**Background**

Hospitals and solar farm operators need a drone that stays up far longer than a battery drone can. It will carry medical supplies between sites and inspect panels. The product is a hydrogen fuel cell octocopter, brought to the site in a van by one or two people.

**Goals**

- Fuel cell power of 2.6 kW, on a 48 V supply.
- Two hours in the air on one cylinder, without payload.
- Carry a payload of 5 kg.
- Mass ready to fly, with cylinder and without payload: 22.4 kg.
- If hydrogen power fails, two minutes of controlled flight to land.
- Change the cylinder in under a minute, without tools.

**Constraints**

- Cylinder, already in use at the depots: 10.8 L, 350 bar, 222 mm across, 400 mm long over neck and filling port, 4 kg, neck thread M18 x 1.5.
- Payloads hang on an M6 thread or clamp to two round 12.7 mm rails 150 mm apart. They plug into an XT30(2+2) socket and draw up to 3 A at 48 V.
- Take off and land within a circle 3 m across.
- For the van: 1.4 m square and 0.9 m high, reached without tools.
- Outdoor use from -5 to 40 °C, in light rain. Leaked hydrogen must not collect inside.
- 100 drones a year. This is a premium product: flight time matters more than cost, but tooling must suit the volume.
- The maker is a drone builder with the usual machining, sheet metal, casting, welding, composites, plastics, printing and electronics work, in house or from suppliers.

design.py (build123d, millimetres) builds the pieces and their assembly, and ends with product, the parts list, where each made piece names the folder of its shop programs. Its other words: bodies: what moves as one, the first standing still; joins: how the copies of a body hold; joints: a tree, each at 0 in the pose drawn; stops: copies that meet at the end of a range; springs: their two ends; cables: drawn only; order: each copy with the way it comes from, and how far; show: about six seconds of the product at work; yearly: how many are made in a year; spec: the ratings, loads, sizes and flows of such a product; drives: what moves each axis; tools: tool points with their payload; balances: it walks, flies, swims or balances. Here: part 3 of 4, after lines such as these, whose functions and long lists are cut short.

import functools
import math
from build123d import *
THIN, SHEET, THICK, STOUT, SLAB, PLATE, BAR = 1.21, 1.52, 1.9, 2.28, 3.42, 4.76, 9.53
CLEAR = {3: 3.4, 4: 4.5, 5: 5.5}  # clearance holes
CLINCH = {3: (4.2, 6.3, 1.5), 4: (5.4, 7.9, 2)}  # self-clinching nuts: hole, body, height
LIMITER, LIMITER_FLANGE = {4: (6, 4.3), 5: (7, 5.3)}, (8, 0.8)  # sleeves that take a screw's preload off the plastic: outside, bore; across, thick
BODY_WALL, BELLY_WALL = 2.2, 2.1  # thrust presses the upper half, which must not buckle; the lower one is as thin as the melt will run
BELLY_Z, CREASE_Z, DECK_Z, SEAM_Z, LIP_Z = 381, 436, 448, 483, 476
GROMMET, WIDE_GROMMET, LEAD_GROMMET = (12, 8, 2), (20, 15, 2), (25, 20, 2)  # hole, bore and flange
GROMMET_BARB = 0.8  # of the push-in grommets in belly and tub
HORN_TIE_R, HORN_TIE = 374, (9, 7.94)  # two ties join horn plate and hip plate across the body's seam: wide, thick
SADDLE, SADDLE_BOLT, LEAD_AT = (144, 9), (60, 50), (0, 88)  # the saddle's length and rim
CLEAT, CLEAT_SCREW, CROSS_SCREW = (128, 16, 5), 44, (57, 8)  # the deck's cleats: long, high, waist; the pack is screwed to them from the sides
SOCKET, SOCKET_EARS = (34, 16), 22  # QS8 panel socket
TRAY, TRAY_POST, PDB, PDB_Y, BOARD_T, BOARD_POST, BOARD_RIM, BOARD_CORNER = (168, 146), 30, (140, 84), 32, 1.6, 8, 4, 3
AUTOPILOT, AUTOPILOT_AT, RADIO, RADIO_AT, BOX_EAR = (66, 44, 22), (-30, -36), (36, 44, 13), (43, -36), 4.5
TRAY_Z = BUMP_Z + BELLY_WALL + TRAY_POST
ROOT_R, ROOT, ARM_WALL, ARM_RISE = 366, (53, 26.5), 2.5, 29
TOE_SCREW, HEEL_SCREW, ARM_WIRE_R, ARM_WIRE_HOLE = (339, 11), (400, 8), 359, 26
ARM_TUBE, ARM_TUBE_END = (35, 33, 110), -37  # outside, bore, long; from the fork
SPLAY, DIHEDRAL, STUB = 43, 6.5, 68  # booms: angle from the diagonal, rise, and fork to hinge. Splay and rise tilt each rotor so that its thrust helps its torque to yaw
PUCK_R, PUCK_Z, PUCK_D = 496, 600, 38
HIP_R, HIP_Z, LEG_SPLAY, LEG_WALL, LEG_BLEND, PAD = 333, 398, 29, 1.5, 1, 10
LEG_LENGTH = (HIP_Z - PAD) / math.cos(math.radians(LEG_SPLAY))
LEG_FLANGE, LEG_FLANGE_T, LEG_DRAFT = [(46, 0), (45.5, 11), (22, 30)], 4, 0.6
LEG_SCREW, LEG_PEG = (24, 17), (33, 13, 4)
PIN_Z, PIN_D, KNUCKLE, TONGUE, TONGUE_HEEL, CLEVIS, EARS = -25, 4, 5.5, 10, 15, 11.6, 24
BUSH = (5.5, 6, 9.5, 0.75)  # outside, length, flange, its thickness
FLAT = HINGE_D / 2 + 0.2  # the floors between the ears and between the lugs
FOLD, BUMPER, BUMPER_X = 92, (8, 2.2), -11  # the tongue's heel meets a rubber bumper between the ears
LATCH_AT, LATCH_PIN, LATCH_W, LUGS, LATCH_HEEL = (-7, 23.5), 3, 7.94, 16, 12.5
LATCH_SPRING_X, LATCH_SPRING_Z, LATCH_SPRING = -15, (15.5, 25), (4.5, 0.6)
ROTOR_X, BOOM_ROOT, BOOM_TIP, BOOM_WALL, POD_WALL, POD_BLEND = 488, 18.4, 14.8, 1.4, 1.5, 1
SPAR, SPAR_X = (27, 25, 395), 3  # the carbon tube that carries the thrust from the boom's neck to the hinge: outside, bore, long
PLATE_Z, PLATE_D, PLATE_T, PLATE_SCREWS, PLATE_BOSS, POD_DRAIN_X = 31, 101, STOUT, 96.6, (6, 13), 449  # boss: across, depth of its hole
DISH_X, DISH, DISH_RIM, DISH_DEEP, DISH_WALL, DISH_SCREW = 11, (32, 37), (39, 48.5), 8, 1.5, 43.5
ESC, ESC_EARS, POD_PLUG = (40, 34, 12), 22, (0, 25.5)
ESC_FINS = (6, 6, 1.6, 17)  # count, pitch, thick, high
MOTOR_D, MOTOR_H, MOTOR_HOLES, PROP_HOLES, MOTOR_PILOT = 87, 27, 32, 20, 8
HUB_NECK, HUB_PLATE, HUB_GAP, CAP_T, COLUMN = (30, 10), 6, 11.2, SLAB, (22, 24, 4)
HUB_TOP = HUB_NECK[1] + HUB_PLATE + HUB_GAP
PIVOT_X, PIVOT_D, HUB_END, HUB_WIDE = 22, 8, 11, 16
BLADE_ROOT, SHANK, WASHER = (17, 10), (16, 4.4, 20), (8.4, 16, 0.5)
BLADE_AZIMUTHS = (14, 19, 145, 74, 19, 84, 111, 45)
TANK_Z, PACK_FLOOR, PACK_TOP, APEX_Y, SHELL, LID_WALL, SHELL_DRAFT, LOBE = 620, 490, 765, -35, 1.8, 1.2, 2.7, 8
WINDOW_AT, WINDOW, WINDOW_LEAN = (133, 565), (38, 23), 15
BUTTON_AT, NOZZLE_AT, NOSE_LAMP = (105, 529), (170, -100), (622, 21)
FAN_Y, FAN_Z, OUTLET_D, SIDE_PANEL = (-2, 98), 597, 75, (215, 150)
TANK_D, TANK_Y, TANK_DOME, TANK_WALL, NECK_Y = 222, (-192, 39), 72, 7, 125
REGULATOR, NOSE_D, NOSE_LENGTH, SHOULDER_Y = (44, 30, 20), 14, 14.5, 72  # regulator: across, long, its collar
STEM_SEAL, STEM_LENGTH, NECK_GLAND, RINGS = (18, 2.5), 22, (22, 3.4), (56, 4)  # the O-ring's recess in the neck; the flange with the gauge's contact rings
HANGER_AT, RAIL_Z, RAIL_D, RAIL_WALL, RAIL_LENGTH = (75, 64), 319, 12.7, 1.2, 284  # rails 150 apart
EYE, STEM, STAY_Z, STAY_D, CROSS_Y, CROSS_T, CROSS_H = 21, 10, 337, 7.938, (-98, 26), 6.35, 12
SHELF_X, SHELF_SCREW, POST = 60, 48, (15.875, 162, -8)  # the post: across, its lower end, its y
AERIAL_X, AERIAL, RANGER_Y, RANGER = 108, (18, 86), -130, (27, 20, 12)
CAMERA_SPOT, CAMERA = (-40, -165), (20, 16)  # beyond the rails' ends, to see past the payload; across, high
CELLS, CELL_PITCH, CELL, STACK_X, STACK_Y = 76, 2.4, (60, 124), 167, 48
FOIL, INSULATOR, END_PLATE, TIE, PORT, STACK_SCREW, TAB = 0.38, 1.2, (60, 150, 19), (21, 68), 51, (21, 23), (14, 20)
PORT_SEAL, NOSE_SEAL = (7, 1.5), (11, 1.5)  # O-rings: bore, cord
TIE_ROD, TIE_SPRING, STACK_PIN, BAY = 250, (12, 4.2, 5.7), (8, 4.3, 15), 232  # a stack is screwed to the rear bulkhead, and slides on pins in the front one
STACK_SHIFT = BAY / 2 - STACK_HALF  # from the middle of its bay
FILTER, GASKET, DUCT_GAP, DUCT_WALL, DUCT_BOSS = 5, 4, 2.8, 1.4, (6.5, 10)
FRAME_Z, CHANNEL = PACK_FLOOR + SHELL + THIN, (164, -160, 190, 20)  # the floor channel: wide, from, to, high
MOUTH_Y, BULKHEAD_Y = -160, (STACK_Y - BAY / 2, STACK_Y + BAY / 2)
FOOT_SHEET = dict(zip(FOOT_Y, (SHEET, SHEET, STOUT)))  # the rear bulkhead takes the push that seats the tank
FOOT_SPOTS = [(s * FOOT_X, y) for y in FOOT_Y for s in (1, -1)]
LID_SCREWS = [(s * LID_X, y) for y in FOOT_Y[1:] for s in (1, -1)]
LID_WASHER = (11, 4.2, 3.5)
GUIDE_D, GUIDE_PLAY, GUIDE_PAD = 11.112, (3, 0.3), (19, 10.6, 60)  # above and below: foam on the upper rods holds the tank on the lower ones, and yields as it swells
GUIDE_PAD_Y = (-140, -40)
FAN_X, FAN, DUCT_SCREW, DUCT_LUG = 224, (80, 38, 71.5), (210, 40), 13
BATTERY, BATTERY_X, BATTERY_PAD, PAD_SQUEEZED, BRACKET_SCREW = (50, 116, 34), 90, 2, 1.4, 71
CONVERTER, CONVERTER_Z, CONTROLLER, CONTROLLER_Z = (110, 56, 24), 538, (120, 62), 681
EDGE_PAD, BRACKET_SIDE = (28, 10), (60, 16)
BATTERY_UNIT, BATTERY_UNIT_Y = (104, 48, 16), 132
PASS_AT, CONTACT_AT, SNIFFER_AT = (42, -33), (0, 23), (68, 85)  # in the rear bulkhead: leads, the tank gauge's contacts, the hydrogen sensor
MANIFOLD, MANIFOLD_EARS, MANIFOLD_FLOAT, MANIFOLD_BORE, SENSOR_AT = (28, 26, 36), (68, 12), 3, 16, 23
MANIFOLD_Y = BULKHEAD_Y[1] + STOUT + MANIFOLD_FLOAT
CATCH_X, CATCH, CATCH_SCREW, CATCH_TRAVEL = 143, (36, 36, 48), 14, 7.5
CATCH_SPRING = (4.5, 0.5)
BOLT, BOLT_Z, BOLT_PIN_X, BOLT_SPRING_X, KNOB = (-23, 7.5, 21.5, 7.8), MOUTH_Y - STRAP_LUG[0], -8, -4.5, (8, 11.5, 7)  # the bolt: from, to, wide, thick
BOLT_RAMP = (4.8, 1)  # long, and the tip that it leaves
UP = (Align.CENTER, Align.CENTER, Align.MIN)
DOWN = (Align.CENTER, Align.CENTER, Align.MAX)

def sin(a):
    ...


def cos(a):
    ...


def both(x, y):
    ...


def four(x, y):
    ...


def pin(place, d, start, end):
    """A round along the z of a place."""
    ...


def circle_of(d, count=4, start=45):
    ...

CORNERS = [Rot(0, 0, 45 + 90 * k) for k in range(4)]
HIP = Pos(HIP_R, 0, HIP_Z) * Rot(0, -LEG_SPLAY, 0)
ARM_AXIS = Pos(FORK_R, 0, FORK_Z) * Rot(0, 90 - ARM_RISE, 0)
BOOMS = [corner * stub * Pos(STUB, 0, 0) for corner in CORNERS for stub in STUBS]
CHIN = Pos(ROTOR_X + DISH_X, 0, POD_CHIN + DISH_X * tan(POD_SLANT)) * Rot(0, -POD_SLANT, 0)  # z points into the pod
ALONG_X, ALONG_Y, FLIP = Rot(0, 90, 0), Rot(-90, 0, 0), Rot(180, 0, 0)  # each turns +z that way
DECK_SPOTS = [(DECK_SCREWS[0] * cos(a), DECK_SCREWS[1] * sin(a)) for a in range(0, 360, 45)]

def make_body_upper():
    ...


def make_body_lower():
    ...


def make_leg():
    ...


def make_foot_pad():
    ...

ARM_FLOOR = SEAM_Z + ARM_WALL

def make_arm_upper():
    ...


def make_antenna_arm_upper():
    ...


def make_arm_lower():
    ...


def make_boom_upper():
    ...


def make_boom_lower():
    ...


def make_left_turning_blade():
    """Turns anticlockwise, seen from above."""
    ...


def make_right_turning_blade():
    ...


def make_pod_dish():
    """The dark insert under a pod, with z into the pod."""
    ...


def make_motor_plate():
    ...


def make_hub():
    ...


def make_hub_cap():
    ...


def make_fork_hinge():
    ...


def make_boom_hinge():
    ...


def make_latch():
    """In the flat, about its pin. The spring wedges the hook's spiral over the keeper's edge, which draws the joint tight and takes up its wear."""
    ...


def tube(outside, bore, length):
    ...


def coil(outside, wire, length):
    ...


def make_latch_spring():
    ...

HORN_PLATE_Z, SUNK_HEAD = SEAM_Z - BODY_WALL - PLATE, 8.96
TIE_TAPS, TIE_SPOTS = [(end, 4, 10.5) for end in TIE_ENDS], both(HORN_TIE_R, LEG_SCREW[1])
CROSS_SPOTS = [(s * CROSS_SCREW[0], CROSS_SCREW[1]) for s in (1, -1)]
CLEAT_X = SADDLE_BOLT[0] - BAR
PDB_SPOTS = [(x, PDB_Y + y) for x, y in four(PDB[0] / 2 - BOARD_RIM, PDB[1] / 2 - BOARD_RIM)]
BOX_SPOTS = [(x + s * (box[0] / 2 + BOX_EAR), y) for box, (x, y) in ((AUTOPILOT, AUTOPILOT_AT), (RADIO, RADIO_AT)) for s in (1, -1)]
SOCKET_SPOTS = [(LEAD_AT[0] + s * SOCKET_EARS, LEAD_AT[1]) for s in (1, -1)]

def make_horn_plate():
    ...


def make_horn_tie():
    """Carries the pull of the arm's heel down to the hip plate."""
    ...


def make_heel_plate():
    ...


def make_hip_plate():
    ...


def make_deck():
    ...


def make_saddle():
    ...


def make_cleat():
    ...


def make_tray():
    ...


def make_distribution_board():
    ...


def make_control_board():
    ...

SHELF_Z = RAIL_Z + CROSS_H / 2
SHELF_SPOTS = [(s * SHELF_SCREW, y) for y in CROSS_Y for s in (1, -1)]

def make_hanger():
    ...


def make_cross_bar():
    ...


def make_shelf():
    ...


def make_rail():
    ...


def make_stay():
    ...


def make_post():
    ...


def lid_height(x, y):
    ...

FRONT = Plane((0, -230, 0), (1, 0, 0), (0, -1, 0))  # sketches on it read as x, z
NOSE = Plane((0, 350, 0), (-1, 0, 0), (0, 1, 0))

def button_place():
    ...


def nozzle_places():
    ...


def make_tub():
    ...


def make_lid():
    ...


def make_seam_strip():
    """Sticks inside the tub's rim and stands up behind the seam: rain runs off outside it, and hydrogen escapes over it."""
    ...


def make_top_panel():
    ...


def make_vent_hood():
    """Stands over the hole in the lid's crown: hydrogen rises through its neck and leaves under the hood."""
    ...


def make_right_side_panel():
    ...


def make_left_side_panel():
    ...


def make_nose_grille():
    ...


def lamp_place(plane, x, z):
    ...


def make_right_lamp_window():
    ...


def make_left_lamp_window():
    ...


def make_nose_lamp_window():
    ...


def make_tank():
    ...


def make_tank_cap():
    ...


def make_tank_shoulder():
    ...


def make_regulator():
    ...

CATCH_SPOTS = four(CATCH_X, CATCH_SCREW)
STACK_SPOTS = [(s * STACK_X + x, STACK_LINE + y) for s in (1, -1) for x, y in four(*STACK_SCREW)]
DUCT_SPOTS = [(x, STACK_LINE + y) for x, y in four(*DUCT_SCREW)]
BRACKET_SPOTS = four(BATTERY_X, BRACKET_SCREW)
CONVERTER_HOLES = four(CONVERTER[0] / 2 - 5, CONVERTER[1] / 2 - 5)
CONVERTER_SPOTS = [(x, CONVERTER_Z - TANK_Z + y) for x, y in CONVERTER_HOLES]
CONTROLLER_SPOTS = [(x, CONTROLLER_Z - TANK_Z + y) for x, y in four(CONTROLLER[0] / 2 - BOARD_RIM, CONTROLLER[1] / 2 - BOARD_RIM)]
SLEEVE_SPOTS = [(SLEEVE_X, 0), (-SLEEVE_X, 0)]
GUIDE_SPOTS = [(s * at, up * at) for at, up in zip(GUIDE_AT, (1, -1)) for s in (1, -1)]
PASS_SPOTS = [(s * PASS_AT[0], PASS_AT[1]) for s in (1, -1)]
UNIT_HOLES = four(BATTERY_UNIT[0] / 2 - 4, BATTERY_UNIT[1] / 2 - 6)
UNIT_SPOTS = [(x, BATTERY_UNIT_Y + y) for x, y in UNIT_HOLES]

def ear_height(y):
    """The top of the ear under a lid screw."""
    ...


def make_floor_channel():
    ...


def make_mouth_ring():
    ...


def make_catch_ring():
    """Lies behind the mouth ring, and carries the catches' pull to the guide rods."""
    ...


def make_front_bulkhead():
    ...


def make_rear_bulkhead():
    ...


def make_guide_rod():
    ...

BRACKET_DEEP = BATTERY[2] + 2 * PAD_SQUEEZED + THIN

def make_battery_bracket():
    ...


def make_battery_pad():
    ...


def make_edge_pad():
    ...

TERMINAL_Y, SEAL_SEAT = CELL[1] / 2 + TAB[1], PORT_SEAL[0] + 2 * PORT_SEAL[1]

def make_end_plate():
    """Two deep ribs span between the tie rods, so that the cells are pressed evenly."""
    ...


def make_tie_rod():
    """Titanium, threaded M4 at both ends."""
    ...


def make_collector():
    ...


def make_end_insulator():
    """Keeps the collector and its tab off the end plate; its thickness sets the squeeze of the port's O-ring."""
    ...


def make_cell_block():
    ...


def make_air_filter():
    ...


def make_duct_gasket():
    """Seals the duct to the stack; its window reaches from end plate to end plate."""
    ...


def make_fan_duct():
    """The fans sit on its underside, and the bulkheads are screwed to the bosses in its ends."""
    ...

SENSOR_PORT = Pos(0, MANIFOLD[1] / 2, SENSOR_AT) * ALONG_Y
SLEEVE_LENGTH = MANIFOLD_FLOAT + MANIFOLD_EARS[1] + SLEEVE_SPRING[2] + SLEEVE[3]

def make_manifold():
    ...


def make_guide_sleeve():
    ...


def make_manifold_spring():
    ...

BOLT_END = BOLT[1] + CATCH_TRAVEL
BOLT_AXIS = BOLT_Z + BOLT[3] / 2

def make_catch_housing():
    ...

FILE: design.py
def make_catch_bolt():
    start, end, wide, thick = BOLT
    with BuildPart() as bolt:
        with BuildSketch(Plane.XZ):  # the tank's strap pushes the ramp aside
            Polygon((start, BOLT_Z), (end, BOLT_Z), (end, BOLT_Z + thick), (start + BOLT_RAMP[0], BOLT_Z + thick), (start, BOLT_Z + BOLT_RAMP[1]), align=None)
            with Locations((BOLT_PIN_X - CATCH_TRAVEL / 2 - 0.35, BOLT_AXIS)):
                SlotCenterToCenter(CATCH_TRAVEL + 0.3, 3.4, mode=Mode.SUBTRACT)
        extrude(amount=wide / 2, both=True)
        with BuildSketch(Plane.XY.offset(BOLT_Z + thick)):
            with Locations((-KNOB[0] / 2, 0)):
                RectangleRounded(*KNOB[:2], 2)
        extrude(amount=KNOB[2])
        add(pin(Pos(0, 0, BOLT_AXIS) * ALONG_X, CATCH_SPRING[0] + 0.5, BOLT_SPRING_X, end), mode=Mode.SUBTRACT)
    return bolt.part


def make_catch_spring():
    return coil(*CATCH_SPRING, BOLT_END - BOLT_SPRING_X)


# ---------------------------------------------------------------- bought units
MOTOR_FOOT, STATOR, STATOR_Z, MOTOR_BEARING, BEARING_Z = (44, 6), (81, 10, 36), 9, (19, 8, 6), (1, 14)  # stator: across, high, teeth; 698 bearings


def make_motor_stator():
    d, high, teeth = STATOR
    with BuildPart() as stator:
        Cylinder(MOTOR_FOOT[0] / 2, MOTOR_FOOT[1], align=UP)
        Cylinder(13, STATOR_Z + high + 1, align=UP)
        with BuildSketch(Plane.XY.offset(STATOR_Z)):
            Circle(d / 2 - 10)
            Circle(d / 2 - 13, mode=Mode.SUBTRACT)
            with PolarLocations(d / 4 - 1, 6):
                Rectangle(d / 2 - 21, 3)
            with PolarLocations(d / 2 - 5.6, teeth):
                Rectangle(11, 2.4)
        extrude(amount=high)
        with Locations(*circle_of(MOTOR_HOLES)):
            Cylinder(2, MOTOR_FOOT[1], align=UP, mode=Mode.SUBTRACT)
        add([pin(Location(), 16, 0, MOTOR_H), pin(Location(), MOTOR_BEARING[0], 0, BEARING_Z[0] + MOTOR_BEARING[2]), pin(Location(), MOTOR_BEARING[0], BEARING_Z[1], MOTOR_H)], mode=Mode.SUBTRACT)
    return stator.part


def make_motor_winding():
    d, high, teeth = STATOR
    with BuildPart() as winding:
        with Locations((0, 0, STATOR_Z - 1.8)):
            Cylinder(d / 2 - 1.6, high + 3.6, align=UP)
            Cylinder(d / 2 - 9.9, high + 3.6, align=UP, mode=Mode.SUBTRACT)
        with BuildSketch(Plane.XY.offset(STATOR_Z)):
            with PolarLocations(d / 2 - 5.6, teeth):
                Rectangle(11, 2.4)
        extrude(amount=high, mode=Mode.SUBTRACT)
    return winding.part


def make_motor_bell():
    with BuildPart() as bell:
        with BuildSketch(Plane.XZ):
            r, shaft, gap = MOTOR_D / 2, MOTOR_PILOT / 2 - 0.02, STATOR[0] / 2 + 0.4
            Polygon((0, 0.5), (shaft, 0.5), (shaft, MOTOR_H - 6.5), (14, MOTOR_H - 6.5), (17, MOTOR_H - 2.5), (gap, MOTOR_H - 4.5), (gap, STATOR_Z - 2), (r, STATOR_Z - 2),
                    (r, MOTOR_H - 3), (r - 1.5, MOTOR_H - 1.5), (16, MOTOR_H), (shaft, MOTOR_H), (shaft, MOTOR_H + 3.5), (shaft - 0.5, MOTOR_H + 4), (0, MOTOR_H + 4), align=None)
        revolve(axis=Axis.Z)
        with BuildSketch(Plane.XY.offset(MOTOR_H)):
            with PolarLocations(29, 8):
                SlotOverall(17, 9)
            with Locations(*circle_of(PROP_HOLES)):
                Circle(1.5)
        extrude(amount=-6.5, mode=Mode.SUBTRACT)
    return bell.part


def make_speed_controller():
    """Its fins hang down through the dish, and stand out under the pod."""
    with BuildPart() as case:
        with BuildSketch():
            RectangleRounded(*ESC[:2], 2)
        extrude(amount=ESC[2])
        with BuildSketch():
            SlotCenterToCenter(2 * ESC_EARS, 7)
            with Locations((ESC_EARS, 0), (-ESC_EARS, 0)):
                Circle(1.5, mode=Mode.SUBTRACT)
        extrude(amount=5)
        count, pitch, thick, high = ESC_FINS
        with BuildSketch():
            with GridLocations(pitch, 1, count, 1):
                Rectangle(thick, ESC[1] - 4)
        extrude(amount=-high)
    return case.part


def make_pod_plug():
    with BuildPart() as plug:
        with Locations((POD_PLUG[0], ESC[1] / 2)):
            Box(10.2, POD_PLUG[1] + 2.6 - ESC[1] / 2, 6, align=(Align.CENTER, Align.MIN, Align.MIN))
        with BuildSketch():
            with Locations(POD_PLUG):
                RectangleRounded(10.2, 5.2, 1)
        extrude(amount=-DISH_DEEP)
    return plug.part


def make_satellite_antenna():
    with BuildPart() as puck:
        Cylinder(PUCK_D / 2, 9, align=UP)
        chamfer(puck.edges().sort_by(Axis.Z)[-1], 5)
        Cylinder(4.9, 4, align=DOWN)
    return puck.part


def make_aerial():
    """Its M8 stud points up through the belly."""
    with BuildPart() as aerial:
        Cylinder(4, 9, align=UP)
        Cylinder(7, 12, align=DOWN)
        with Locations(Pos(0, 0, -8) * Rot(0, 135, 0)):
            Cylinder(4.5, 14, align=UP)
            with Locations((0, 0, 13)):
                Cylinder(AERIAL[0] / 2, AERIAL[1] - 13, align=UP)
    return aerial.part


def make_range_sensor():
    with BuildPart() as sensor:
        with BuildSketch():
            RectangleRounded(*RANGER[:2], 2)
        extrude(amount=-RANGER[2])
        Cylinder(4, 9, align=UP)
        with Locations(*[(x, 0, -RANGER[2]) for x in (-6, 6)]):
            Cylinder(4, 2, mode=Mode.SUBTRACT)
        add(pin(Pos(0, -RANGER[1] / 2, -RANGER[2] / 2) * ALONG_Y, 5, -1, 1), mode=Mode.SUBTRACT)
    return sensor.part


def make_landing_camera():
    """Looks straight down; its M8 stud points up through the belly."""
    with BuildPart() as camera:
        Cylinder(CAMERA[0] / 2, CAMERA[1], align=DOWN)
        Cylinder(4, 9, align=UP)
        with Locations((0, 0, -CAMERA[1])):
            Cylinder(5, 2, mode=Mode.SUBTRACT)
    return camera.part


def make_payload_socket():
    with BuildPart() as socket:
        with BuildSketch():
            with Locations((0, 10)):
                RectangleRounded(24, 32, 3)
        extrude(amount=16)
        Cylinder(CLEAR[4] / 2, 16, align=UP, mode=Mode.SUBTRACT)
        add([pin(Location(), 9, 2, 16), pin(Pos(0, 16, 0), 10, 13, 16)], mode=Mode.SUBTRACT)
        with BuildSketch(Plane.YZ.offset(12)):  # the mouth of an XT30(2+2), toward the nose
            with Locations((15, 6.5)):
                RectangleRounded(14, 5.8, 1.5)
        extrude(amount=6, both=True, mode=Mode.SUBTRACT)
    return socket.part


def eared_box(long, wide, high):
    with BuildPart() as box:
        with BuildSketch():
            RectangleRounded(long, wide, 3)
        extrude(amount=high)
        chamfer(box.edges().group_by(Axis.Z)[-1], 1.5)
        with BuildSketch():
            SlotCenterToCenter(long + 2 * BOX_EAR, 8)
            with Locations(*[(s * (long / 2 + BOX_EAR), 0) for s in (1, -1)]):
                Circle(CLEAR[3] / 2, mode=Mode.SUBTRACT)
        extrude(amount=2)
    return box.part


def plug_nose():
    with BuildSketch() as nose:
        Rectangle(SOCKET[0] - 2.4, SOCKET[1] - 2.4)
        chamfer(nose.vertices().group_by(Axis.X)[-1], 2.5)  # polarised
    return nose.sketch


def make_power_socket():
    with BuildPart() as socket:
        with BuildSketch():
            SlotCenterToCenter(2 * SOCKET_EARS, 14)
            with Locations((SOCKET_EARS, 0), (-SOCKET_EARS, 0)):
                Circle(CLEAR[3] / 2, mode=Mode.SUBTRACT)
        extrude(amount=2.5)
        with BuildSketch(Plane.XY.offset(-10)):
            RectangleRounded(*SOCKET, 1)
        extrude(amount=14)
        extrude(Pos(0, 0, 4) * plug_nose(), 9, (0, 0, -1), mode=Mode.SUBTRACT)
    return socket.part


def make_power_plug():
    with BuildPart() as plug:
        with BuildSketch(Plane.XY.offset(4)):
            RectangleRounded(*SOCKET, 1)
        extrude(amount=14)
        extrude(Pos(0, 0, 4) * plug_nose(), 9, (0, 0, -1))
    return plug.part


def make_battery():
    with BuildPart() as battery:
        with BuildSketch(Plane.XZ):
            with Locations((0, BATTERY[2] / 2)):
                RectangleRounded(BATTERY[0], BATTERY[2], 3)
        extrude(amount=BATTERY[1] / 2, both=True)
        chamfer(battery.faces().filter_by(Axis.Y).edges(), 1.5)
    return battery.part


def make_converter():
    long, wide, high = CONVERTER
    with BuildPart() as converter:
        with BuildSketch():
            RectangleRounded(long, wide, 3)
        extrude(amount=high - 8)
        with BuildSketch(Plane.XY.offset(high)):
            with GridLocations(6, 1, 17, 1):
                Rectangle(1.5, wide - 4)
        extrude(amount=-8)
        with Locations(*CONVERTER_HOLES):
            Cylinder(1.5, 7, align=UP, mode=Mode.SUBTRACT)
    return converter.part


def make_battery_unit():
    long, wide, high = BATTERY_UNIT
    with BuildPart() as case:
        with BuildSketch():
            RectangleRounded(long, wide, 3)
            with Locations(*UNIT_HOLES):
                Circle(CLEAR[3] / 2, mode=Mode.SUBTRACT)
        extrude(amount=2)
        with BuildSketch():
            RectangleRounded(long - 16, wide, 3)
        extrude(amount=high)
    return case.part


def stud_sensor(d, long):
    """Stands on a panel, with its M8 stud down through it."""
    with BuildPart() as body:
        Cylinder(d / 2, long, align=UP)
        chamfer(body.edges().sort_by(Axis.Z)[-1], 1)
        Cylinder(4, 7, align=DOWN)
    return body.part

def make_gauge_contact():
    """Two sprung pins, pressed in by the regulator's rings."""
    with BuildPart() as body:
        add(stud_sensor(11, 6))
        with Locations(*both(0, 2.5)):
            Cylinder(1, BULKHEAD_Y[1] - NECK_Y - REGULATOR[1], align=UP)
    return body.part


FAN_HUB, FAN_FLANGE = 36, 5


def make_fan_frame():
    """Air leaves at z = 0."""
    side, deep, pitch = FAN
    with BuildPart() as frame:
        with BuildSketch(Plane.XY, Plane.XY.offset(deep - FAN_FLANGE)):
            RectangleRounded(side, side, 3.5)
            with Locations(*four(pitch / 2, pitch / 2)):
                Circle(CLEAR[4] / 2, mode=Mode.SUBTRACT)
        extrude(amount=FAN_FLANGE)
        Cylinder(side / 2 - 0.2, deep, align=UP)
        Cylinder(side / 2 - 1.8, deep, align=UP, mode=Mode.SUBTRACT)
        with BuildSketch():
            Circle(FAN_HUB / 2)
            Rectangle(side - 2, 4)
            Rectangle(4, side - 2)
        extrude(amount=3)
    return frame.part


def make_fan_rotor():
    low, high, tip = 3.4, FAN[1] - 1, FAN[0] / 2 - 2.8
    with BuildPart() as blade:
        for r, lean, chord in ((FAN_HUB / 2 - 3, 62, 26), (tip + 2, 40, 38)):
            with BuildSketch(Plane((r, 0, (low + high) / 2), (0, cos(lean), sin(lean)), (1, 0, 0))):
                Rectangle(chord, 1.2)
        loft()
        Cylinder(tip, FAN[1], align=UP, mode=Mode.INTERSECT)
    with BuildPart() as rotor:
        add(pin(Location(), FAN_HUB, low, high))
        add([Rot(0, 0, 360 / 7 * k) * blade.part for k in range(7)])
    return rotor.part


VALVE_OUT = (24, 17)  # an outlet: height over the seat, reach


def valve(*ways):
    """A normally closed solenoid valve on an M5 stud, with push-in outlets toward these angles."""
    height, reach = VALVE_OUT
    with BuildPart() as body:
        Cylinder(2.5, 4, align=DOWN)
        with BuildSketch():
            RegularPolygon(5, 6, major_radius=False)
        extrude(amount=height)
        with Locations((0, 0, height)):
            Box(16, 16, 14)
            Cylinder(7.5, 27, align=UP)
        outlets = [Pos(0, 0, height) * Rot(0, 0, way) * ALONG_X for way in ways]
        add([pin(place, 9, 0, reach) for place in outlets])
        add([pin(Location(), 2.5, -4, height + 2.5), *[pin(place, 4.2, 0, reach) for place in outlets]], mode=Mode.SUBTRACT)
    return body.part


def make_push_in_fitting():
    with BuildPart() as body:
        Cylinder(4.9, 14.5, align=UP)
        Cylinder(4, 16.7, align=UP)
        with BuildSketch():
            RegularPolygon(5, 6, major_radius=False)
        extrude(amount=4)
        Cylinder(2.5, 4, align=DOWN)
        add([pin(Location(), 2.5, -4, 2), pin(Location(), 4.2, 1.7, 17)], mode=Mode.SUBTRACT)
    return body.part


def make_pressure_sensor():
    with BuildPart() as sensor:
        Cylinder(2.5, 4, align=DOWN)
        with BuildSketch():
            RegularPolygon(7, 6, major_radius=False)
        extrude(amount=5)
        Cylinder(6.5, 24, align=UP)
    return sensor.part


def make_drain_nozzle():
    with BuildPart() as nozzle:
        with BuildSketch():
            RegularPolygon(6, 6, major_radius=False)
        extrude(amount=4)
        Cylinder(2.2, 12, align=UP)
        Cylinder(3, 7, align=DOWN)
        add([pin(Location(), 2.5, -7, 12), pin(Location(), 4.2, -7, -1)], mode=Mode.SUBTRACT)
    return nozzle.part


def make_button_body():
    with BuildPart() as body:
        Cylinder(7, 1.5, align=UP)
        chamfer(body.edges().sort_by(Axis.Z)[-1], 0.8)
        Cylinder(6, 12, align=DOWN)
        Cylinder(5, 18, align=DOWN)
        with Locations((-2.5, 0, -18), (2.5, 0, -18)):
            Box(0.5, 2.2, 5, align=DOWN)
        add(pin(Location(), 9.2, -2.6, 2), mode=Mode.SUBTRACT)
    return body.part


def make_button():
    with BuildPart() as button:
        add(pin(Location(), 9, -1, 1.8))
    return button.part


def make_led():
    with BuildPart() as led:
        Cylinder(2.5, 8.6, align=UP)
        fillet(led.edges().sort_by(Axis.Z)[-1], 2.2)
        Cylinder(2.9, 1, align=UP)
        with Locations((-1.27, 0), (1.27, 0)):
            Box(0.5, 0.5, 4, align=DOWN)
    return led.part


# ---------------------------------------------------------------- standard parts
HEADS = {"ISO4762": {3: (5.5, 3, 2.5), 4: (7, 4, 3), 5: (8.5, 5, 4)}, "ISO7380": {3: (5.7, 1.65, 2), 4: (7.6, 2.2, 2.5), 5: (9.5, 2.75, 3)}, "TAPPING": {2.9: (5.5, 2.4, 2)}}  # across, high, key


@functools.cache
def screw(name):
    kind, size = name.split()
    d, length = (float(n) for n in size.strip("M").split("x"))
    across, high, key = HEADS[kind][d]
    with BuildPart() as part:
        with BuildSketch(Plane.XZ):
            crown = {"ISO4762": [(0.5, 0.9), (0.45, 1)], "ISO7380": [(0.5, 0.15), (0.42, 0.55), (0.26, 1)], "TAPPING": [(0.5, 0.55), (0.33, 1)]}[kind]
            point = [(0.3, -length), (d / 2, 0.8 * d - length)] if kind == "TAPPING" else [(0.38 * d, -length), (d / 2, 0.12 * d - length)]
            Polygon((0, -length), *point, (d / 2, 0), (across / 2, 0), *[(u * across, v * high) for u, v in crown], (0, high), align=None)
        revolve(axis=Axis.Z)
        with BuildSketch(Plane.XY.offset(high)):
            if kind == "TAPPING":
                Rectangle(2.8, 0.7)
                Rectangle(0.7, 2.8)
            else:
                RegularPolygon(key / 2, 6, major_radius=False)
        extrude(amount=-0.6 * high, mode=Mode.SUBTRACT)
    return part.part


def sunk_screw(length):
    """ISO 10642 M4."""
    with BuildPart() as part:
        with BuildSketch(Plane.XZ):
            Polygon((0, -length), (1.6, -length), (2, 0.4 - length), (2, 2 - SUNK_HEAD / 2), (SUNK_HEAD / 2, 0), (0, 0), align=None)
        revolve(axis=Axis.Z)
        with BuildSketch():
            RegularPolygon(1.25, 6, major_radius=False)
        extrude(amount=-1.8, mode=Mode.SUBTRACT)
    return part.part


def limiter(d, length, flanged=False):
    """Reaches down from the face of the plastic."""
    outside, bore = LIMITER[d]
    with BuildPart() as part:
        Cylinder(outside / 2, length, align=DOWN)
        if flanged:
            Cylinder(LIMITER_FLANGE[0] / 2, LIMITER_FLANGE[1], align=UP)
        Cylinder(bore / 2, 3 * length, mode=Mode.SUBTRACT)
    return part.part


def make_bumper():
    with BuildPart() as part:
        Cone(0.42 * BUMPER[0], BUMPER[0] / 2, BUMPER[1], align=DOWN)
    return part.part


def make_set_screw():
    with BuildPart() as part:
        Cylinder(1.5, 4, align=DOWN)
        chamfer(part.edges().sort_by(Axis.Z)[0], 0.36)
        with BuildSketch():
            RegularPolygon(0.75, 6, major_radius=False)
        extrude(amount=-1.5, mode=Mode.SUBTRACT)
    return part.part


def nut(d, flats, high, collar=0):
    with BuildPart() as part:
        with BuildSketch():
            RegularPolygon(flats / 2, 6, major_radius=False)
        extrude(amount=high)
        Cylinder(flats / 2 - 0.2, high + collar, align=UP)
        Cylinder(d / 2, high + collar, align=UP, mode=Mode.SUBTRACT)
    return part.part


def clinch_nut(d):
    shank, body, high = CLINCH[d]
    with BuildPart() as part:
        Cylinder(body / 2, high, align=UP)
        Cylinder(shank / 2, 0.9, align=DOWN)
        Cylinder(d / 2, 3 * high, mode=Mode.SUBTRACT)
    return part.part


def insert(d, length):
    with BuildPart() as part:
        Cylinder((d + 1) / 2, length, align=DOWN)
        Cylinder(d / 2, length, align=DOWN, mode=Mode.SUBTRACT)
    return part.part


def dowel(d, length, align=UP):
    with BuildPart() as part:
        Cylinder(d / 2, length, align=align)
        chamfer(part.edges().filter_by(GeomType.CIRCLE), 0.1 * d)
    return part.part


def make_tray_post():
    with BuildPart() as part:
        with BuildSketch():
            RegularPolygon(3.5, 6, major_radius=False)
        extrude(amount=TRAY_POST)
        Cylinder(2, 8, align=DOWN)
        add(pin(Location(), 4, TRAY_POST - 8, TRAY_POST), mode=Mode.SUBTRACT)
    return part.part


def make_bush():
    outside, length, rim, thick = BUSH
    with BuildPart() as part:
        Cylinder(rim / 2, thick, align=UP)
        Cylinder(outside / 2, length - thick, align=DOWN)
        Cylinder(PIN_D / 2 + 0.02, 2 * length, mode=Mode.SUBTRACT)
    return part.part


def grommet(hole, bore, lip, panel, barb=0):
    """With a barb it is pushed in from one side, and a cone takes the place of its inner flange."""
    with BuildPart() as part:
        with Locations(*[(0, 0, lip / 2), (0, 0, -panel - lip / 2)][:1 if barb else 2]):
            Cylinder(hole - bore / 2, lip)
        fillet(part.edges(), 0.4 * lip)
        if barb:
            with Locations((0, 0, -panel)):
                Cone(hole / 2 - barb / 2, hole / 2 + barb, lip, align=DOWN)
        Cylinder(hole / 2, panel, align=DOWN)
        Cylinder(bore / 2, 20, mode=Mode.SUBTRACT)
    return part.part


TERMINAL_RING, TERMINAL_BARREL, TERMINAL_SLEEVE = (9.5, 5.3, 1), (5.6, 7.5, 13.7), (6.7, 8.3, 21.8)  # across, hole, thick; across, from, to
TERMINAL_AXIS = Pos(0, 0, TERMINAL_BARREL[0] / 2) * ALONG_X


def make_ring_terminal():
    (ring, hole, thick), (barrel, start, end) = TERMINAL_RING, TERMINAL_BARREL
    with BuildPart() as part:
        with BuildSketch():
            Circle(ring / 2)
            Rectangle(start + 0.6, 0.85 * barrel, align=(Align.MIN, Align.CENTER))
            Circle(hole / 2, mode=Mode.SUBTRACT)
        extrude(amount=thick)
        add(pin(TERMINAL_AXIS, barrel, start, end) - pin(TERMINAL_AXIS, barrel - 2 * thick, start, end))
    return part.part


def make_terminal_sleeve():
    with BuildPart() as part:
        add(pin(TERMINAL_AXIS, *TERMINAL_SLEEVE))
        add(pin(TERMINAL_AXIS, TERMINAL_BARREL[0] + 0.06, *TERMINAL_SLEEVE[1:]), mode=Mode.SUBTRACT)
    return part.part


def make_rail_plug():
    with BuildPart() as part:
        Cylinder(RAIL_D / 2, 1.5, align=UP)
        Cylinder(RAIL_D / 2 - RAIL_WALL + 0.15, 8, align=DOWN)
        chamfer(part.edges().filter_by(GeomType.CIRCLE).sort_by(Axis.Z)[0], 0.8)
    return part.part


def o_ring(bore, cord):
    with BuildPart() as part:
        Torus((bore + cord) / 2, cord / 2)
    return part.part


# ---------------------------------------------------------------- where the pieces go
HOME, SIDES = Location(), (1, -1)
FACING, AWAY, SIDEWAYS = Plane.XZ.location, Plane((0, 0, 0), (-1, 0, 0), (0, 1, 0)).location, Plane.YZ.location  # z toward -y, +y and +x, with y up
HIPS = [corner * HIP for corner in CORNERS]
PARKED = [azimuth - 45 - 90 * (k // 2) + SPLAY * (-1) ** k for k, azimuth in enumerate(BLADE_AZIMUTHS)]  # from the boom
MOTORS = [boom * Pos(ROTOR_X, 0, PLATE_Z) for boom in BOOMS]
HUBS = [motor * Pos(0, 0, MOTOR_H) * Rot(0, 0, turn) for motor, turn in zip(MOTORS, PARKED)]
PIVOTS = [hub * Rot(0, 0, a) * Pos(PIVOT_X, 0, HUB_NECK[1] + HUB_PLATE) for hub in HUBS for a in (0, 180)]
BLADES = [pivot * Pos(0, 0, WASHER[2] + BLADE_ROOT[1] / 2) for pivot in PIVOTS]
CHINS = [boom * CHIN for boom in BOOMS]
KNUCKLES = [boom * Pos(0, 0, PIN_Z) * ALONG_Y for boom in BOOMS]
LATCHES = [boom * Pos(LATCH_AT[0], 0, LATCH_AT[1]) * FACING for boom in BOOMS]
PUCKS = [corner * Pos(PUCK_R, 0, PUCK_Z) for corner in CORNERS[::2]]
AERIALS = [Rot(0, 0, a) * Pos(AERIAL_X, 0, BELLY_Z) for a in (0, 180)]
RANGER_AT = Pos(0, RANGER_Y, BELLY_Z)
CAMERA_AT = Pos(*CAMERA_SPOT, BELLY_Z)
HANGERS = [Pos(x, y + BAR / 2, RAIL_Z) * FACING for x, y in four(*HANGER_AT)]
CROSS_BARS = [Pos(0, y + CROSS_T / 2, RAIL_Z) * FACING for y in CROSS_Y]
STAY_ENDS = [Pos(s * (HANGER_AT[0] + STEM / 2), HANGER_AT[1], STAY_Z) * Rot(0, 0, 90 - 90 * s) * SIDEWAYS for s in SIDES]
DECK_TOP, PDB_Z = DECK_Z + THICK, TRAY_Z + BOARD_POST

TANK = Pos(0, 0, TANK_Z) * ALONG_Y
MOUTH, FRONT_WALL, REAR_WALL = Pos(0, MOUTH_Y, TANK_Z) * AWAY, Pos(0, BULKHEAD_Y[0], TANK_Z) * FACING, Pos(0, BULKHEAD_Y[1], TANK_Z) * AWAY
BACK = REAR_WALL * Pos(0, 0, STOUT)
STACKS = [Pos(s * STACK_X, STACK_Y + STACK_SHIFT, FAN_Z) for s in SIDES]
STACK_ENDS = [stack * turn * Pos(0, 0, CELLS * CELL_PITCH / 2) for stack in STACKS for turn in (AWAY, FACING * Rot(0, 0, 180))]
STACK_FACES = [end * Pos(0, 0, FOIL + INSULATOR + END_PLATE[2]) for end in STACK_ENDS]
TERMINALS = [end * Pos(0, TERMINAL_Y) * Rot(0, 0, 30 if k < 2 else 150) * FLIP for k, end in enumerate(STACK_ENDS)]
PORTS = [face * Pos(0, PORT) for face in STACK_FACES]
DUCTS = [Pos(s * FAN_X, STACK_Y, FAN_Z) * Rot(0, 0, 90 + 90 * s) * SIDEWAYS for s in SIDES]
FANS = [duct * Pos(y - STACK_Y, 0, -FAN[1]) for duct in DUCTS for y in FAN_Y]
BRACKETS = [BACK * Pos(-s * BATTERY_X, 0, BRACKET_DEEP) * FLIP for s in SIDES]
EDGE_PADS = [bracket * Rot(0, 0, a) * Pos(-BATTERY[a % 180 // 90] / 2 - PAD_SQUEEZED, 0, BRACKET_SIDE[1] - EDGE_PAD[1] / 2) * SIDEWAYS for bracket in BRACKETS for a in range(0, 360, 90)]
COUPLING = Pos(0, MANIFOLD_Y, TANK_Z) * ALONG_Y
CONTROL = REAR_WALL * Pos(0, CONTROLLER_Z - TANK_Z, BOARD_POST)
UNIT_BASE = Pos(0, BATTERY_UNIT_Y, FRAME_Z - THIN + BOARD_POST)
PANEL_UNITS = [REAR_WALL * Pos(at) * FLIP for at in (CONTACT_AT, SNIFFER_AT)]
CATCHES = [Pos(s * CATCH_X, MOUTH_Y, TANK_Z) * FACING * Rot(0, 0, 90 - 90 * s) for s in SIDES]


@functools.cache
def lamp_places():
    return [lamp_place(FRONT, s * WINDOW_AT[0], WINDOW_AT[1]) for s in SIDES] + [lamp_place(NOSE, 0, NOSE_LAMP[0])]


def spread(places, spots, z=0.0, turn=HOME):
    """A pattern of spots on each of several places."""
    return [place * Pos(x, y, z) * turn for place in places for x, y in spots]


if __name__ == "__main__":
    leg, pad, arm_low, arm_up, arm_seat = make_leg(), make_foot_pad(), make_arm_lower(), make_arm_upper(), make_antenna_arm_upper()
    horn_plate, heel_plate, hip_plate, saddle, hanger, cross_bar, rail = make_horn_plate(), make_heel_plate(), make_hip_plate(), make_saddle(), make_hanger(), make_cross_bar(), make_rail()
    boom_up, boom_low, fork_hinge, boom_hinge, latch, latch_spring = make_boom_upper(), make_boom_lower(), make_fork_hinge(), make_boom_hinge(), make_latch(), make_latch_spring()
    motor_plate, stator, winding, bell, bearing = make_motor_plate(), make_motor_stator(), make_motor_winding(), make_motor_bell(), tube(*MOTOR_BEARING)
    dish, controller, pod_plug, hub, hub_cap = make_pod_dish(), make_speed_controller(), make_pod_plug(), make_hub(), make_hub_cap()
    right_blade, left_blade, washer, bush, hinge_pin, latch_pin = make_right_turning_blade(), make_left_turning_blade(), tube(WASHER[1], WASHER[0], WASHER[2]), make_bush(), dowel(PIN_D, EARS), dowel(LATCH_PIN, LUGS)
    cells, collector, insulator, end_plate, mat, duct = make_cell_block(), make_collector(), make_end_insulator(), make_end_plate(), make_air_filter(), make_fan_duct()
    fan_frame, fan_rotor, battery, bracket, battery_pad, guide_rod = make_fan_frame(), make_fan_rotor(), make_battery(), make_battery_bracket(), make_battery_pad(), make_guide_rod()
    sleeve, manifold_spring, housing, bolt, catch_spring = make_guide_sleeve(), make_manifold_spring(), make_catch_housing(), make_catch_bolt(), make_catch_spring()
    puck, aerial, tray_post, set_screw, fitting, purge, nozzle, led = make_satellite_antenna(), make_aerial(), make_tray_post(), make_set_screw(), make_push_in_fitting(), valve(90), make_drain_nozzle(), make_led()
    clinch3, clinch4, insert3, insert4, board_post = clinch_nut(3), clinch_nut(4), insert(3, 4), insert(4, 6), tube(CLINCH[3][0], 3, BOARD_POST)
    tie_rod, lock_nut, stud_nut, nozzle_nut, lid_washer = make_tie_rod(), nut(4, 7, 3.2, 1.8), nut(8, 10, 2), nut(6, 8, 2), tube(*LID_WASHER)
    wave_washer, port_seal, terminal, terminal_nut = tube(WASHER[1], WASHER[0], HUB_GAP - WASHER[2] - BLADE_ROOT[1]), o_ring(*PORT_SEAL), make_ring_terminal(), nut(5, 8, 4.7, 1.5)
    horn_tie, cleat, spar, arm_tube, bumper, gasket, guide_pad = make_horn_tie(), make_cleat(), tube(*SPAR), tube(*ARM_TUBE), make_bumper(), make_duct_gasket(), tube(*GUIDE_PAD)
    leg_limiter, toe_limiter, heel_limiter = limiter(4, LEG_FLANGE_T + BELLY_WALL, True), limiter(4, 2 * ARM_WALL + BODY_WALL, True), limiter(4, ARM_WALL + BODY_WALL)
    frame_limiter, pack_limiter, tie_screw, tie_spring, stack_pin = limiter(4, SHELL, True), limiter(5, SHELL), sunk_screw(14), tube(*TIE_SPRING), tube(*STACK_PIN)
    stack_grommet, wide_grommet, under_head = grommet(*GROMMET, SHEET), grommet(*WIDE_GROMMET, STOUT), LIMITER_FLANGE[1]
    cap_screw, button_screw, tapping_screw = (lambda size, kind=kind: screw(f"{kind} {size}") for kind in HEADS)
    assembly = Compound(children=[
        HOME * make_body_lower(),  # Lower body-1
        HOME * make_body_upper(),  # Upper body-1
        *[c * Pos(0, 0, HORN_PLATE_Z) * horn_plate for c in CORNERS],  # Horn plate
        *[c * Pos(0, y + HORN_TIE[1] / 2) * FACING * horn_tie for c in CORNERS for _, y in TIE_SPOTS],  # Horn tie
        *[p * tie_screw for p in spread(CORNERS, TIE_SPOTS, HORN_PLATE_Z + PLATE)],  # Horn screw
        *[h * Pos(0, 0, BELLY_WALL) * hip_plate for h in HIPS],  # Hip plate
        *[h * leg for h in HIPS],  # Leg
        *[h * Pos(0, 0, -LEG_LENGTH) * Rot(0, LEG_SPLAY, 0) * pad for h in HIPS],  # Foot pad
        *[p * leg_limiter for p in spread(HIPS, four(*LEG_SCREW), -LEG_FLANGE_T, FLIP)],  # Leg limiter
        *[p * cap_screw("M4x12") for p in spread(HIPS, both(-LEG_SCREW[0], LEG_SCREW[1]), -LEG_FLANGE_T - under_head, FLIP)],  # Leg screw
        *[p * cap_screw("M4x20") for p in spread(HIPS, both(*LEG_SCREW), -LEG_FLANGE_T - under_head, FLIP)],  # Long leg screw
        *[c * arm_low for c in CORNERS],  # Lower arm shell
        *[c * arm_up for c in CORNERS[1::2]],  # Upper arm shell
        *[c * arm_seat for c in CORNERS[::2]],  # Antenna arm shell
        *[c * Pos(0, 0, ARM_FLOOR) * heel_plate for c in CORNERS],  # Heel plate
        *[c * ARM_AXIS * Pos(0, 0, ARM_TUBE_END - ARM_TUBE[2]) * arm_tube for c in CORNERS],  # Arm tube
        *[p * toe_limiter for p in spread(CORNERS, both(*TOE_SCREW), ARM_FLOOR + ARM_WALL)],  # Toe limiter
        *[p * cap_screw("M4x14") for p in spread(CORNERS, both(*TOE_SCREW), ARM_FLOOR + ARM_WALL + under_head)],  # Toe screw
        *[p * heel_limiter for p in spread(CORNERS, both(*HEEL_SCREW), ARM_FLOOR)],  # Heel limiter
        *[p * cap_screw("M4x16") for p in spread(CORNERS, both(*HEEL_SCREW), HORN_PLATE_Z, FLIP)],  # Heel screw
        *[p * puck for p in PUCKS],  # Satellite antenna
        *[b * fork_hinge for b in BOOMS],  # Fork hinge half
        *[k * turn * Pos(0, 0, -CLEVIS / 2) * bush for k in KNUCKLES for turn in (HOME, FLIP)],  # Hinge bush
        *[k * Pos(0, 0, -EARS / 2) * hinge_pin for k in KNUCKLES],  # Hinge pin
        *[b * Pos(BUMPER_X, 0, -FLAT) * bumper for b in BOOMS],  # Fold bumper
        *[p * Pos(0, 0, -LATCH_W / 2) * latch for p in LATCHES],  # Latch
        *[p * Pos(0, 0, -LUGS / 2) * latch_pin for p in LATCHES],  # Latch pin
        *[b * Pos(LATCH_SPRING_X, 0, LATCH_SPRING_Z[0]) * latch_spring for b in BOOMS],  # Latch spring
        *[b * boom_hinge for b in BOOMS],  # Boom hinge half
        *[b * Pos(SPAR_X, 0) * ALONG_X * spar for b in BOOMS],  # Boom tube
        *[b * boom_low for b in BOOMS],  # Lower boom shell
        *[b * boom_up for b in BOOMS],  # Upper boom shell
        *[m * Pos(0, 0, -PLATE_T) * motor_plate for m in MOTORS],  # Motor plate
        *[p * tapping_screw("2.9x13") for p in spread(MOTORS, circle_of(PLATE_SCREWS), -PLATE_T, FLIP)],  # Plate screw
        *[m * stator for m in MOTORS],  # Motor stator
        *[m * winding for m in MOTORS],  # Motor winding
        *[m * Pos(0, 0, z) * bearing for m in MOTORS for z in BEARING_Z],  # Motor bearing
        *[h * Pos(0, 0, -MOTOR_H) * bell for h in HUBS],  # Motor rotor
        *[p * button_screw("M4x8") for p in spread(MOTORS, circle_of(MOTOR_HOLES), -PLATE_T, FLIP)],  # Motor screw
        *[c * dish for c in CHINS],  # Pod dish
        *[p * insert3 for p in spread(CHINS, both(0, DISH_SCREW), 0, FLIP)],  # Pod insert
        *[p * button_screw("M3x5") for p in spread(CHINS, both(0, DISH_SCREW), -DISH_WALL, FLIP)],  # Dish screw
        *[c * Pos(0, 0, DISH_DEEP + DISH_WALL) * controller for c in CHINS],  # Speed controller
        *[c * Pos(0, 0, DISH_DEEP + DISH_WALL) * pod_plug for c in CHINS],  # Speed controller plug
        *[p * button_screw("M3x6") for p in spread(CHINS, [(ESC_EARS, 0), (-ESC_EARS, 0)], DISH_DEEP, FLIP)],  # Controller screw
        *[h * hub for h in HUBS],  # Propeller hub
        *[h * Pos(0, 0, HUB_TOP) * hub_cap for h in HUBS],  # Hub cap
        *[p * washer for p in PIVOTS],  # Slip washer
        *[p * right_blade for p in BLADES[0::4] + BLADES[1::4]],  # Clockwise blade
        *[p * left_blade for p in BLADES[2::4] + BLADES[3::4]],  # Anticlockwise blade
        *[p * Pos(0, 0, BLADE_ROOT[1] / 2) * wave_washer for p in BLADES],  # Wave washer
        *[p * Pos(0, 0, HUB_GAP + CAP_T) * button_screw("M4x10") for p in PIVOTS],  # Pivot screw
        *[p * cap_screw("M3x35") for p in spread(HUBS, circle_of(PROP_HOLES), HUB_TOP + CAP_T)],  # Propeller screw
        *[p * hanger for p in HANGERS],  # Rail hanger
        *[Pos(s * HANGER_AT[0], RAIL_LENGTH / 2, RAIL_Z) * FACING * rail for s in SIDES],  # Payload rail
        *[Pos(x, y, RAIL_Z) * (AWAY if y > 0 else FACING) * make_rail_plug() for x, y in four(HANGER_AT[0], RAIL_LENGTH / 2)],  # Rail plug
        *[p * cross_bar for p in CROSS_BARS],  # Cross bar
        *[Pos(x, y, RAIL_Z - RAIL_D / 2 - 4) * FLIP * set_screw for x, y in four(*HANGER_AT) + [(s * HANGER_AT[0], y) for y in CROSS_Y for s in SIDES]],  # Rail set screw
        Pos(0, 0, SHELF_Z) * make_shelf(),  # Payload shelf-1
        *[p * button_screw("M3x8") for p in spread([HOME], SHELF_SPOTS, SHELF_Z + SLAB)],  # Shelf screw
        Pos(0, POST[2], POST[1]) * make_post(),  # Payload post-1
        Pos(0, POST[2], SHELF_Z + SLAB) * button_screw("M5x12"),  # Post screw-1
        STAY_ENDS[1] * Pos(0, 0, -STEM) * FLIP * make_stay(),  # Stay-1
        STAY_ENDS[0] * make_payload_socket(),  # Payload socket-1
        *[p * Pos(0, 0, z) * button_screw("M4x18") for p, z in zip(STAY_ENDS, (2, 0))],  # Stay screw
        *[p * aerial for p in AERIALS],  # Radio aerial
        RANGER_AT * make_range_sensor(),  # Range sensor-1
        CAMERA_AT * make_landing_camera(),  # Landing camera-1
        *[p * Pos(0, 0, BELLY_WALL) * stud_nut for p in AERIALS + [RANGER_AT, CAMERA_AT]],  # Stud nut
        Pos(0, 0, BELLY_Z) * FLIP * grommet(*GROMMET, BELLY_WALL, GROMMET_BARB),  # Belly grommet-1
        *[p * tray_post for p in spread([HOME], four(*HANGER_AT), TRAY_Z - TRAY_POST)],  # Tray post
        Pos(0, 0, TRAY_Z) * make_tray(),  # Avionics tray-1
        *[p * button_screw("M4x8") for p in spread([HOME], four(*HANGER_AT), TRAY_Z + THIN)],  # Tray screw
        *[p * board_post for p in spread([HOME], PDB_SPOTS, TRAY_Z) + spread([REAR_WALL], CONTROLLER_SPOTS)],  # Board standoff
        Pos(0, PDB_Y, PDB_Z) * make_distribution_board(),  # Distribution board-1
        *[p * button_screw("M3x6") for p in spread([HOME], PDB_SPOTS, PDB_Z + BOARD_T) + spread([REAR_WALL], CONTROLLER_SPOTS, BOARD_POST + BOARD_T)],  # Board screw
        Pos(*AUTOPILOT_AT, TRAY_Z + THIN) * eared_box(*AUTOPILOT),  # Flight controller-1
        Pos(*RADIO_AT, TRAY_Z + THIN) * eared_box(*RADIO),  # Radio-1
        *[p * clinch3 for p in spread([HOME], BOX_SPOTS, TRAY_Z, FLIP)],  # Tray nut
        *[p * button_screw("M3x6") for p in spread([HOME], BOX_SPOTS, TRAY_Z + THIN + 2)],  # Avionics screw
        Pos(0, 0, DECK_Z) * make_deck(),  # Deck-1
        *[p * insert4 for p in spread([HOME], DECK_SPOTS, DECK_Z)],  # Deck insert
        *[p * button_screw("M4x8") for p in spread([HOME], DECK_SPOTS, DECK_TOP)],  # Deck screw
        *[Pos(s * SADDLE_BOLT[0] - BAR / 2, 0, DECK_TOP) * SIDEWAYS * saddle for s in SIDES],  # Saddle
        *[Pos(s * CLEAT_X - BAR / 2, 0, DECK_TOP) * SIDEWAYS * cleat for s in SIDES],  # Cleat
        *[p * button_screw("M5x10") for p in spread([HOME], four(CLEAT_X, CLEAT_SCREW), DECK_Z, FLIP)],  # Cleat screw
        *[p * cap_screw("M5x20") for p in spread([Rot(0, 0, a) * Pos(0, 0, DECK_TOP) * SIDEWAYS for a in (0, 180)], CROSS_SPOTS, SADDLE_BOLT[0] + BAR / 2)],  # Saddle screw
        Pos(*LEAD_AT, DECK_TOP) * make_power_socket(),  # Power socket-1
        Pos(*LEAD_AT, DECK_TOP) * make_power_plug(),  # Power plug-1
        *[p * tapping_screw("2.9x9.5") for p in spread([HOME], SOCKET_SPOTS, DECK_TOP + 2.5)],  # Socket screw
        HOME * make_tub(),  # Pack tub-1
        HOME * make_lid(),  # Pack lid-1
        HOME * make_seam_strip(),  # Seam strip-1
        HOME * make_top_panel(),  # Top panel-1
        HOME * make_vent_hood(),  # Vent hood-1
        HOME * make_right_side_panel(),  # Right side panel-1
        HOME * make_left_side_panel(),  # Left side panel-1
        HOME * make_nose_grille(),  # Nose grille-1
        HOME * make_right_lamp_window(),  # Right lamp window-1
        HOME * make_left_lamp_window(),  # Left lamp window-1
        HOME * make_nose_lamp_window(),  # Nose lamp window-1
        *[p * led for p in lamp_places()],  # Status lamp
        button_place() * make_button_body(),  # Power button body-1
        button_place() * make_button(),  # Power button-1
        button_place() * Pos(0, 0, -SHELL - 0.03) * FLIP * nut(12, 14, 3),  # Button nut-1
        *[p * nozzle for p in nozzle_places()],  # Drain nozzle
        *[p * Pos(0, 0, -SHELL - 0.05) * FLIP * nozzle_nut for p in nozzle_places()],  # Nozzle nut
        Pos(*LEAD_AT, PACK_FLOOR) * FLIP * grommet(*LEAD_GROMMET, SHELL, GROMMET_BARB),  # Lead grommet-1
        *[Pos(x, y, ear_height(y)) * lid_washer for x, y in LID_SCREWS],  # Lid washer
        *[Pos(x, y, max(lid_height(x + u, y + v) for u, v in circle_of(7.6, 12))) * button_screw("M4x10") for x, y in LID_SCREWS],  # Lid screw
        *[Pos(x, y, ear_height(y) - FOOT_SHEET[y]) * FLIP * clinch4 for x, y in LID_SCREWS],  # Ear nut
        Pos(0, 0, FRAME_Z - THIN) * make_floor_channel(),  # Floor channel-1
        *[p * pack_limiter for p in spread([HOME], four(*SADDLE_BOLT), PACK_FLOOR + SHELL)],  # Pack limiter
        *[p * button_screw("M5x10") for p in spread([HOME], four(*SADDLE_BOLT), FRAME_Z)],  # Pack screw
        *[p * board_post for p in spread([HOME], UNIT_SPOTS, FRAME_Z - THIN)],  # Unit standoff
        UNIT_BASE * make_battery_unit(),  # Battery management unit-1

        *[p * button_screw("M3x6") for p in spread([UNIT_BASE], UNIT_HOLES, 2)],  # Unit screw
        MOUTH * make_mouth_ring(),  # Mouth ring-1
        MOUTH * Pos(0, 0, SHEET) * make_catch_ring(),  # Catch ring-1
        FRONT_WALL * make_front_bulkhead(),  # Front bulkhead-1
        REAR_WALL * make_rear_bulkhead(),  # Rear bulkhead-1
        *[p * wide_grommet for p in spread([BACK], PASS_SPOTS)],  # Bulkhead grommet
        PANEL_UNITS[0] * make_gauge_contact(),  # Gauge contact-1
        PANEL_UNITS[1] * stud_sensor(14, 18),  # Hydrogen sensor-1
        *[p * stud_nut for p in spread([BACK], (CONTACT_AT, SNIFFER_AT))],  # Sensor nut
        *[Pos(x, y, FRAME_Z + FOOT_SHEET[y]) * clinch4 for x, y in FOOT_SPOTS],  # Frame nut
        *[p * frame_limiter for p in spread([HOME], FOOT_SPOTS, PACK_FLOOR, FLIP)],  # Frame limiter
        *[p * button_screw("M4x10") for p in spread([HOME], FOOT_SPOTS, PACK_FLOOR - under_head, FLIP)],  # Frame screw
        *[p * clinch4 for p in spread([REAR_WALL], BRACKET_SPOTS + SLEEVE_SPOTS, 0, FLIP)],  # Bulkhead nut
        *[p * guide_rod for p in spread([MOUTH], GUIDE_SPOTS, SHEET + SLAB)],  # Guide rod
        *[p * guide_pad for y in GUIDE_PAD_Y for p in spread([MOUTH], GUIDE_SPOTS[:2], y - MOUTH_Y)],  # Guide pad
        *[p * button_screw("M4x14") for p in spread([MOUTH], GUIDE_SPOTS, 0, FLIP)],  # Front guide screw
        *[p * button_screw("M4x12") for p in spread([BACK], GUIDE_SPOTS)],  # Rear guide screw
        *[p * AWAY * cells for p in STACKS],  # Cell block
        *[p * port_seal for p in spread(STACK_ENDS, both(0, PORT), -INSULATOR / 2)],  # Header seal
        *[p * collector for p in STACK_ENDS],  # Current collector
        *[p * terminal for p in TERMINALS],  # Ring terminal
        *[p * make_terminal_sleeve() for p in TERMINALS],  # Terminal sleeve
        *[p * Pos(0, 0, -FOIL) * FLIP * button_screw("M5x10") for p in TERMINALS],  # Terminal screw
        *[p * Pos(0, 0, TERMINAL_RING[2]) * Rot(0, 0, 30) * terminal_nut for p in TERMINALS],  # Terminal nut
        *[p * Pos(0, 0, FOIL) * insulator for p in STACK_ENDS],  # End insulator
        *[p * Pos(0, PORT, FOIL + INSULATOR / 2) * port_seal for p in STACK_ENDS],  # Port seal
        *[p * Pos(0, 0, FOIL + INSULATOR) * end_plate for p in STACK_ENDS],  # End plate
        *[p * tie_rod for p in spread([s * AWAY for s in STACKS], four(*TIE), (TIE_ROD - TIE_SPRING[2]) / 2)],  # Tie rod
        *[p * tie_spring for p in spread(STACK_FACES[1::2], four(*TIE))],  # Tie spring
        *[p * lock_nut for face, lift in zip(STACK_FACES, (0, TIE_SPRING[2]) * 2) for p in spread([face], four(*TIE), lift)],  # Tie nut
        *[p * button_screw("M4x10") for p in spread(STACK_FACES[0::2], four(*STACK_SCREW), STOUT)],  # Stack screw
        *[p * stack_pin for p in spread(STACK_FACES[1::2], four(*STACK_SCREW))],  # Stack spacer
        *[p * cap_screw("M4x22") for p in spread(STACK_FACES[1::2], four(*STACK_SCREW), STACK_PIN[2])],  # Spacer screw
        *[p * stack_grommet for p in spread([FRONT_WALL], STACK_SPOTS, SHEET)],  # Stack grommet
        *[Pos(0, STACK_SHIFT) * p * Pos(0, 0, FAN_X - STACK_X + CELL[0] / 2) * mat for p in DUCTS],  # Air filter
        *[p * Pos(0, 0, FAN_X - STACK_X - CELL[0] / 2 - GASKET) * Rot(0, 0, 90 + 90 * s) * gasket for p, s in zip(DUCTS, SIDES)],  # Duct gasket
        *[p * fitting for p in PORTS[0::2]],  # Feed fitting
        *[p * purge for p in PORTS[1::2]],  # Purge valve
        *[p * duct for p in DUCTS],  # Fan duct
        *[p * tapping_screw("2.9x9.5") for p in spread([FRONT_WALL * Pos(0, 0, SHEET), BACK], DUCT_SPOTS)],  # Duct screw
        *[p * fan_frame for p in FANS],  # Fan frame
        *[p * fan_rotor for p in FANS],  # Fan rotor
        *[p * button_screw("M4x12") for p in spread(FANS, four(FAN[2] / 2, FAN[2] / 2), FAN[1] + DUCT_WALL)],  # Fan screw
        *[p * lock_nut for p in spread(FANS, four(FAN[2] / 2, FAN[2] / 2), FAN[1] - FAN_FLANGE, FLIP)],  # Fan nut
        *[BACK * Pos(-s * BATTERY_X, 0, PAD_SQUEEZED) * battery for s in SIDES],  # Battery
        *[p * bracket for p in BRACKETS],  # Battery bracket
        *[p * Pos(0, 0, z) * battery_pad for z in (THIN, BRACKET_DEEP - BATTERY_PAD) for p in BRACKETS],  # Battery pad
        *[p * make_edge_pad() for p in EDGE_PADS],  # Edge pad
        *[p * button_screw("M4x6") for p in spread([BACK], BRACKET_SPOTS, THIN)],  # Bracket screw
        BACK * Pos(0, CONVERTER_Z - TANK_Z) * make_converter(),  # Power converter-1
        *[p * button_screw("M3x6") for p in spread([REAR_WALL], CONVERTER_SPOTS, 0, FLIP)],  # Converter screw
        CONTROL * make_control_board(),  # Control board-1
        COUPLING * make_manifold(),  # Manifold-1
        COUPLING * Pos(0, 0, NOSE_LENGTH - 4.5) * tube(3, 1.8, 12),  # Pusher pin-1
        COUPLING * Pos(0, 0, MANIFOLD[2]) * valve(0, 180),  # Supply valve-1
        COUPLING * SENSOR_PORT * make_pressure_sensor(),  # Pressure sensor-1
        *[p * sleeve for p in spread([BACK], SLEEVE_SPOTS)],  # Guide sleeve
        *[p * manifold_spring for p in spread([BACK], SLEEVE_SPOTS, MANIFOLD_FLOAT + MANIFOLD_EARS[1])],  # Manifold spring
        *[p * cap_screw("M4x45") for p in spread([BACK], SLEEVE_SPOTS, SLEEVE_LENGTH)],  # Sleeve screw
        *[p * housing for p in CATCHES],  # Catch housing
        *[p * bolt for p in CATCHES],  # Catch bolt
        *[p * Pos(BOLT_SPRING_X, 0, BOLT_AXIS) * ALONG_X * catch_spring for p in CATCHES],  # Catch spring
        *[p * Pos(BOLT_PIN_X, 3 - CATCH[1] / 2, BOLT_AXIS) * ALONG_Y * tube(3, 1.8, 30) for p in CATCHES],  # Catch pin
        *[p * clinch3 for p in spread([MOUTH], CATCH_SPOTS, SHEET + SLAB)],  # Catch nut
        *[p * cap_screw("M3x55") for p in spread(CATCHES, both(0, CATCH_SCREW), CATCH[2])],  # Catch screw
        TANK * make_tank(),  # Hydrogen tank-1
        TANK * make_tank_cap(),  # Tank cap-1
        TANK * make_tank_shoulder(),  # Tank shoulder-1
        TANK * make_regulator(),  # Regulator-1
        TANK * Pos(0, 0, NECK_Y - NECK_GLAND[1] / 2) * o_ring(*STEM_SEAL),  # Stem seal-1
        COUPLING * Pos(0, 0, 7) * o_ring(*NOSE_SEAL),  # Nose seal-1
    ])


# ---------------------------------------------------------------- product
def spot(place, x=0, y=0, z=0):
    return [round(v, 3) for v in (place * Pos(x, y, z)).position]


def way(place, x=0, y=0, z=1):
    return [round(v, 6) for v in ((place * Pos(x, y, z)).position - place.position).normalized()]


def one(name, k=0):
    return f"{name}-{k + 1}"


def some(name, count, k=0):
    """The k-th set of so many copies."""
    return [one(name, k * count + j) for j in range(count)]
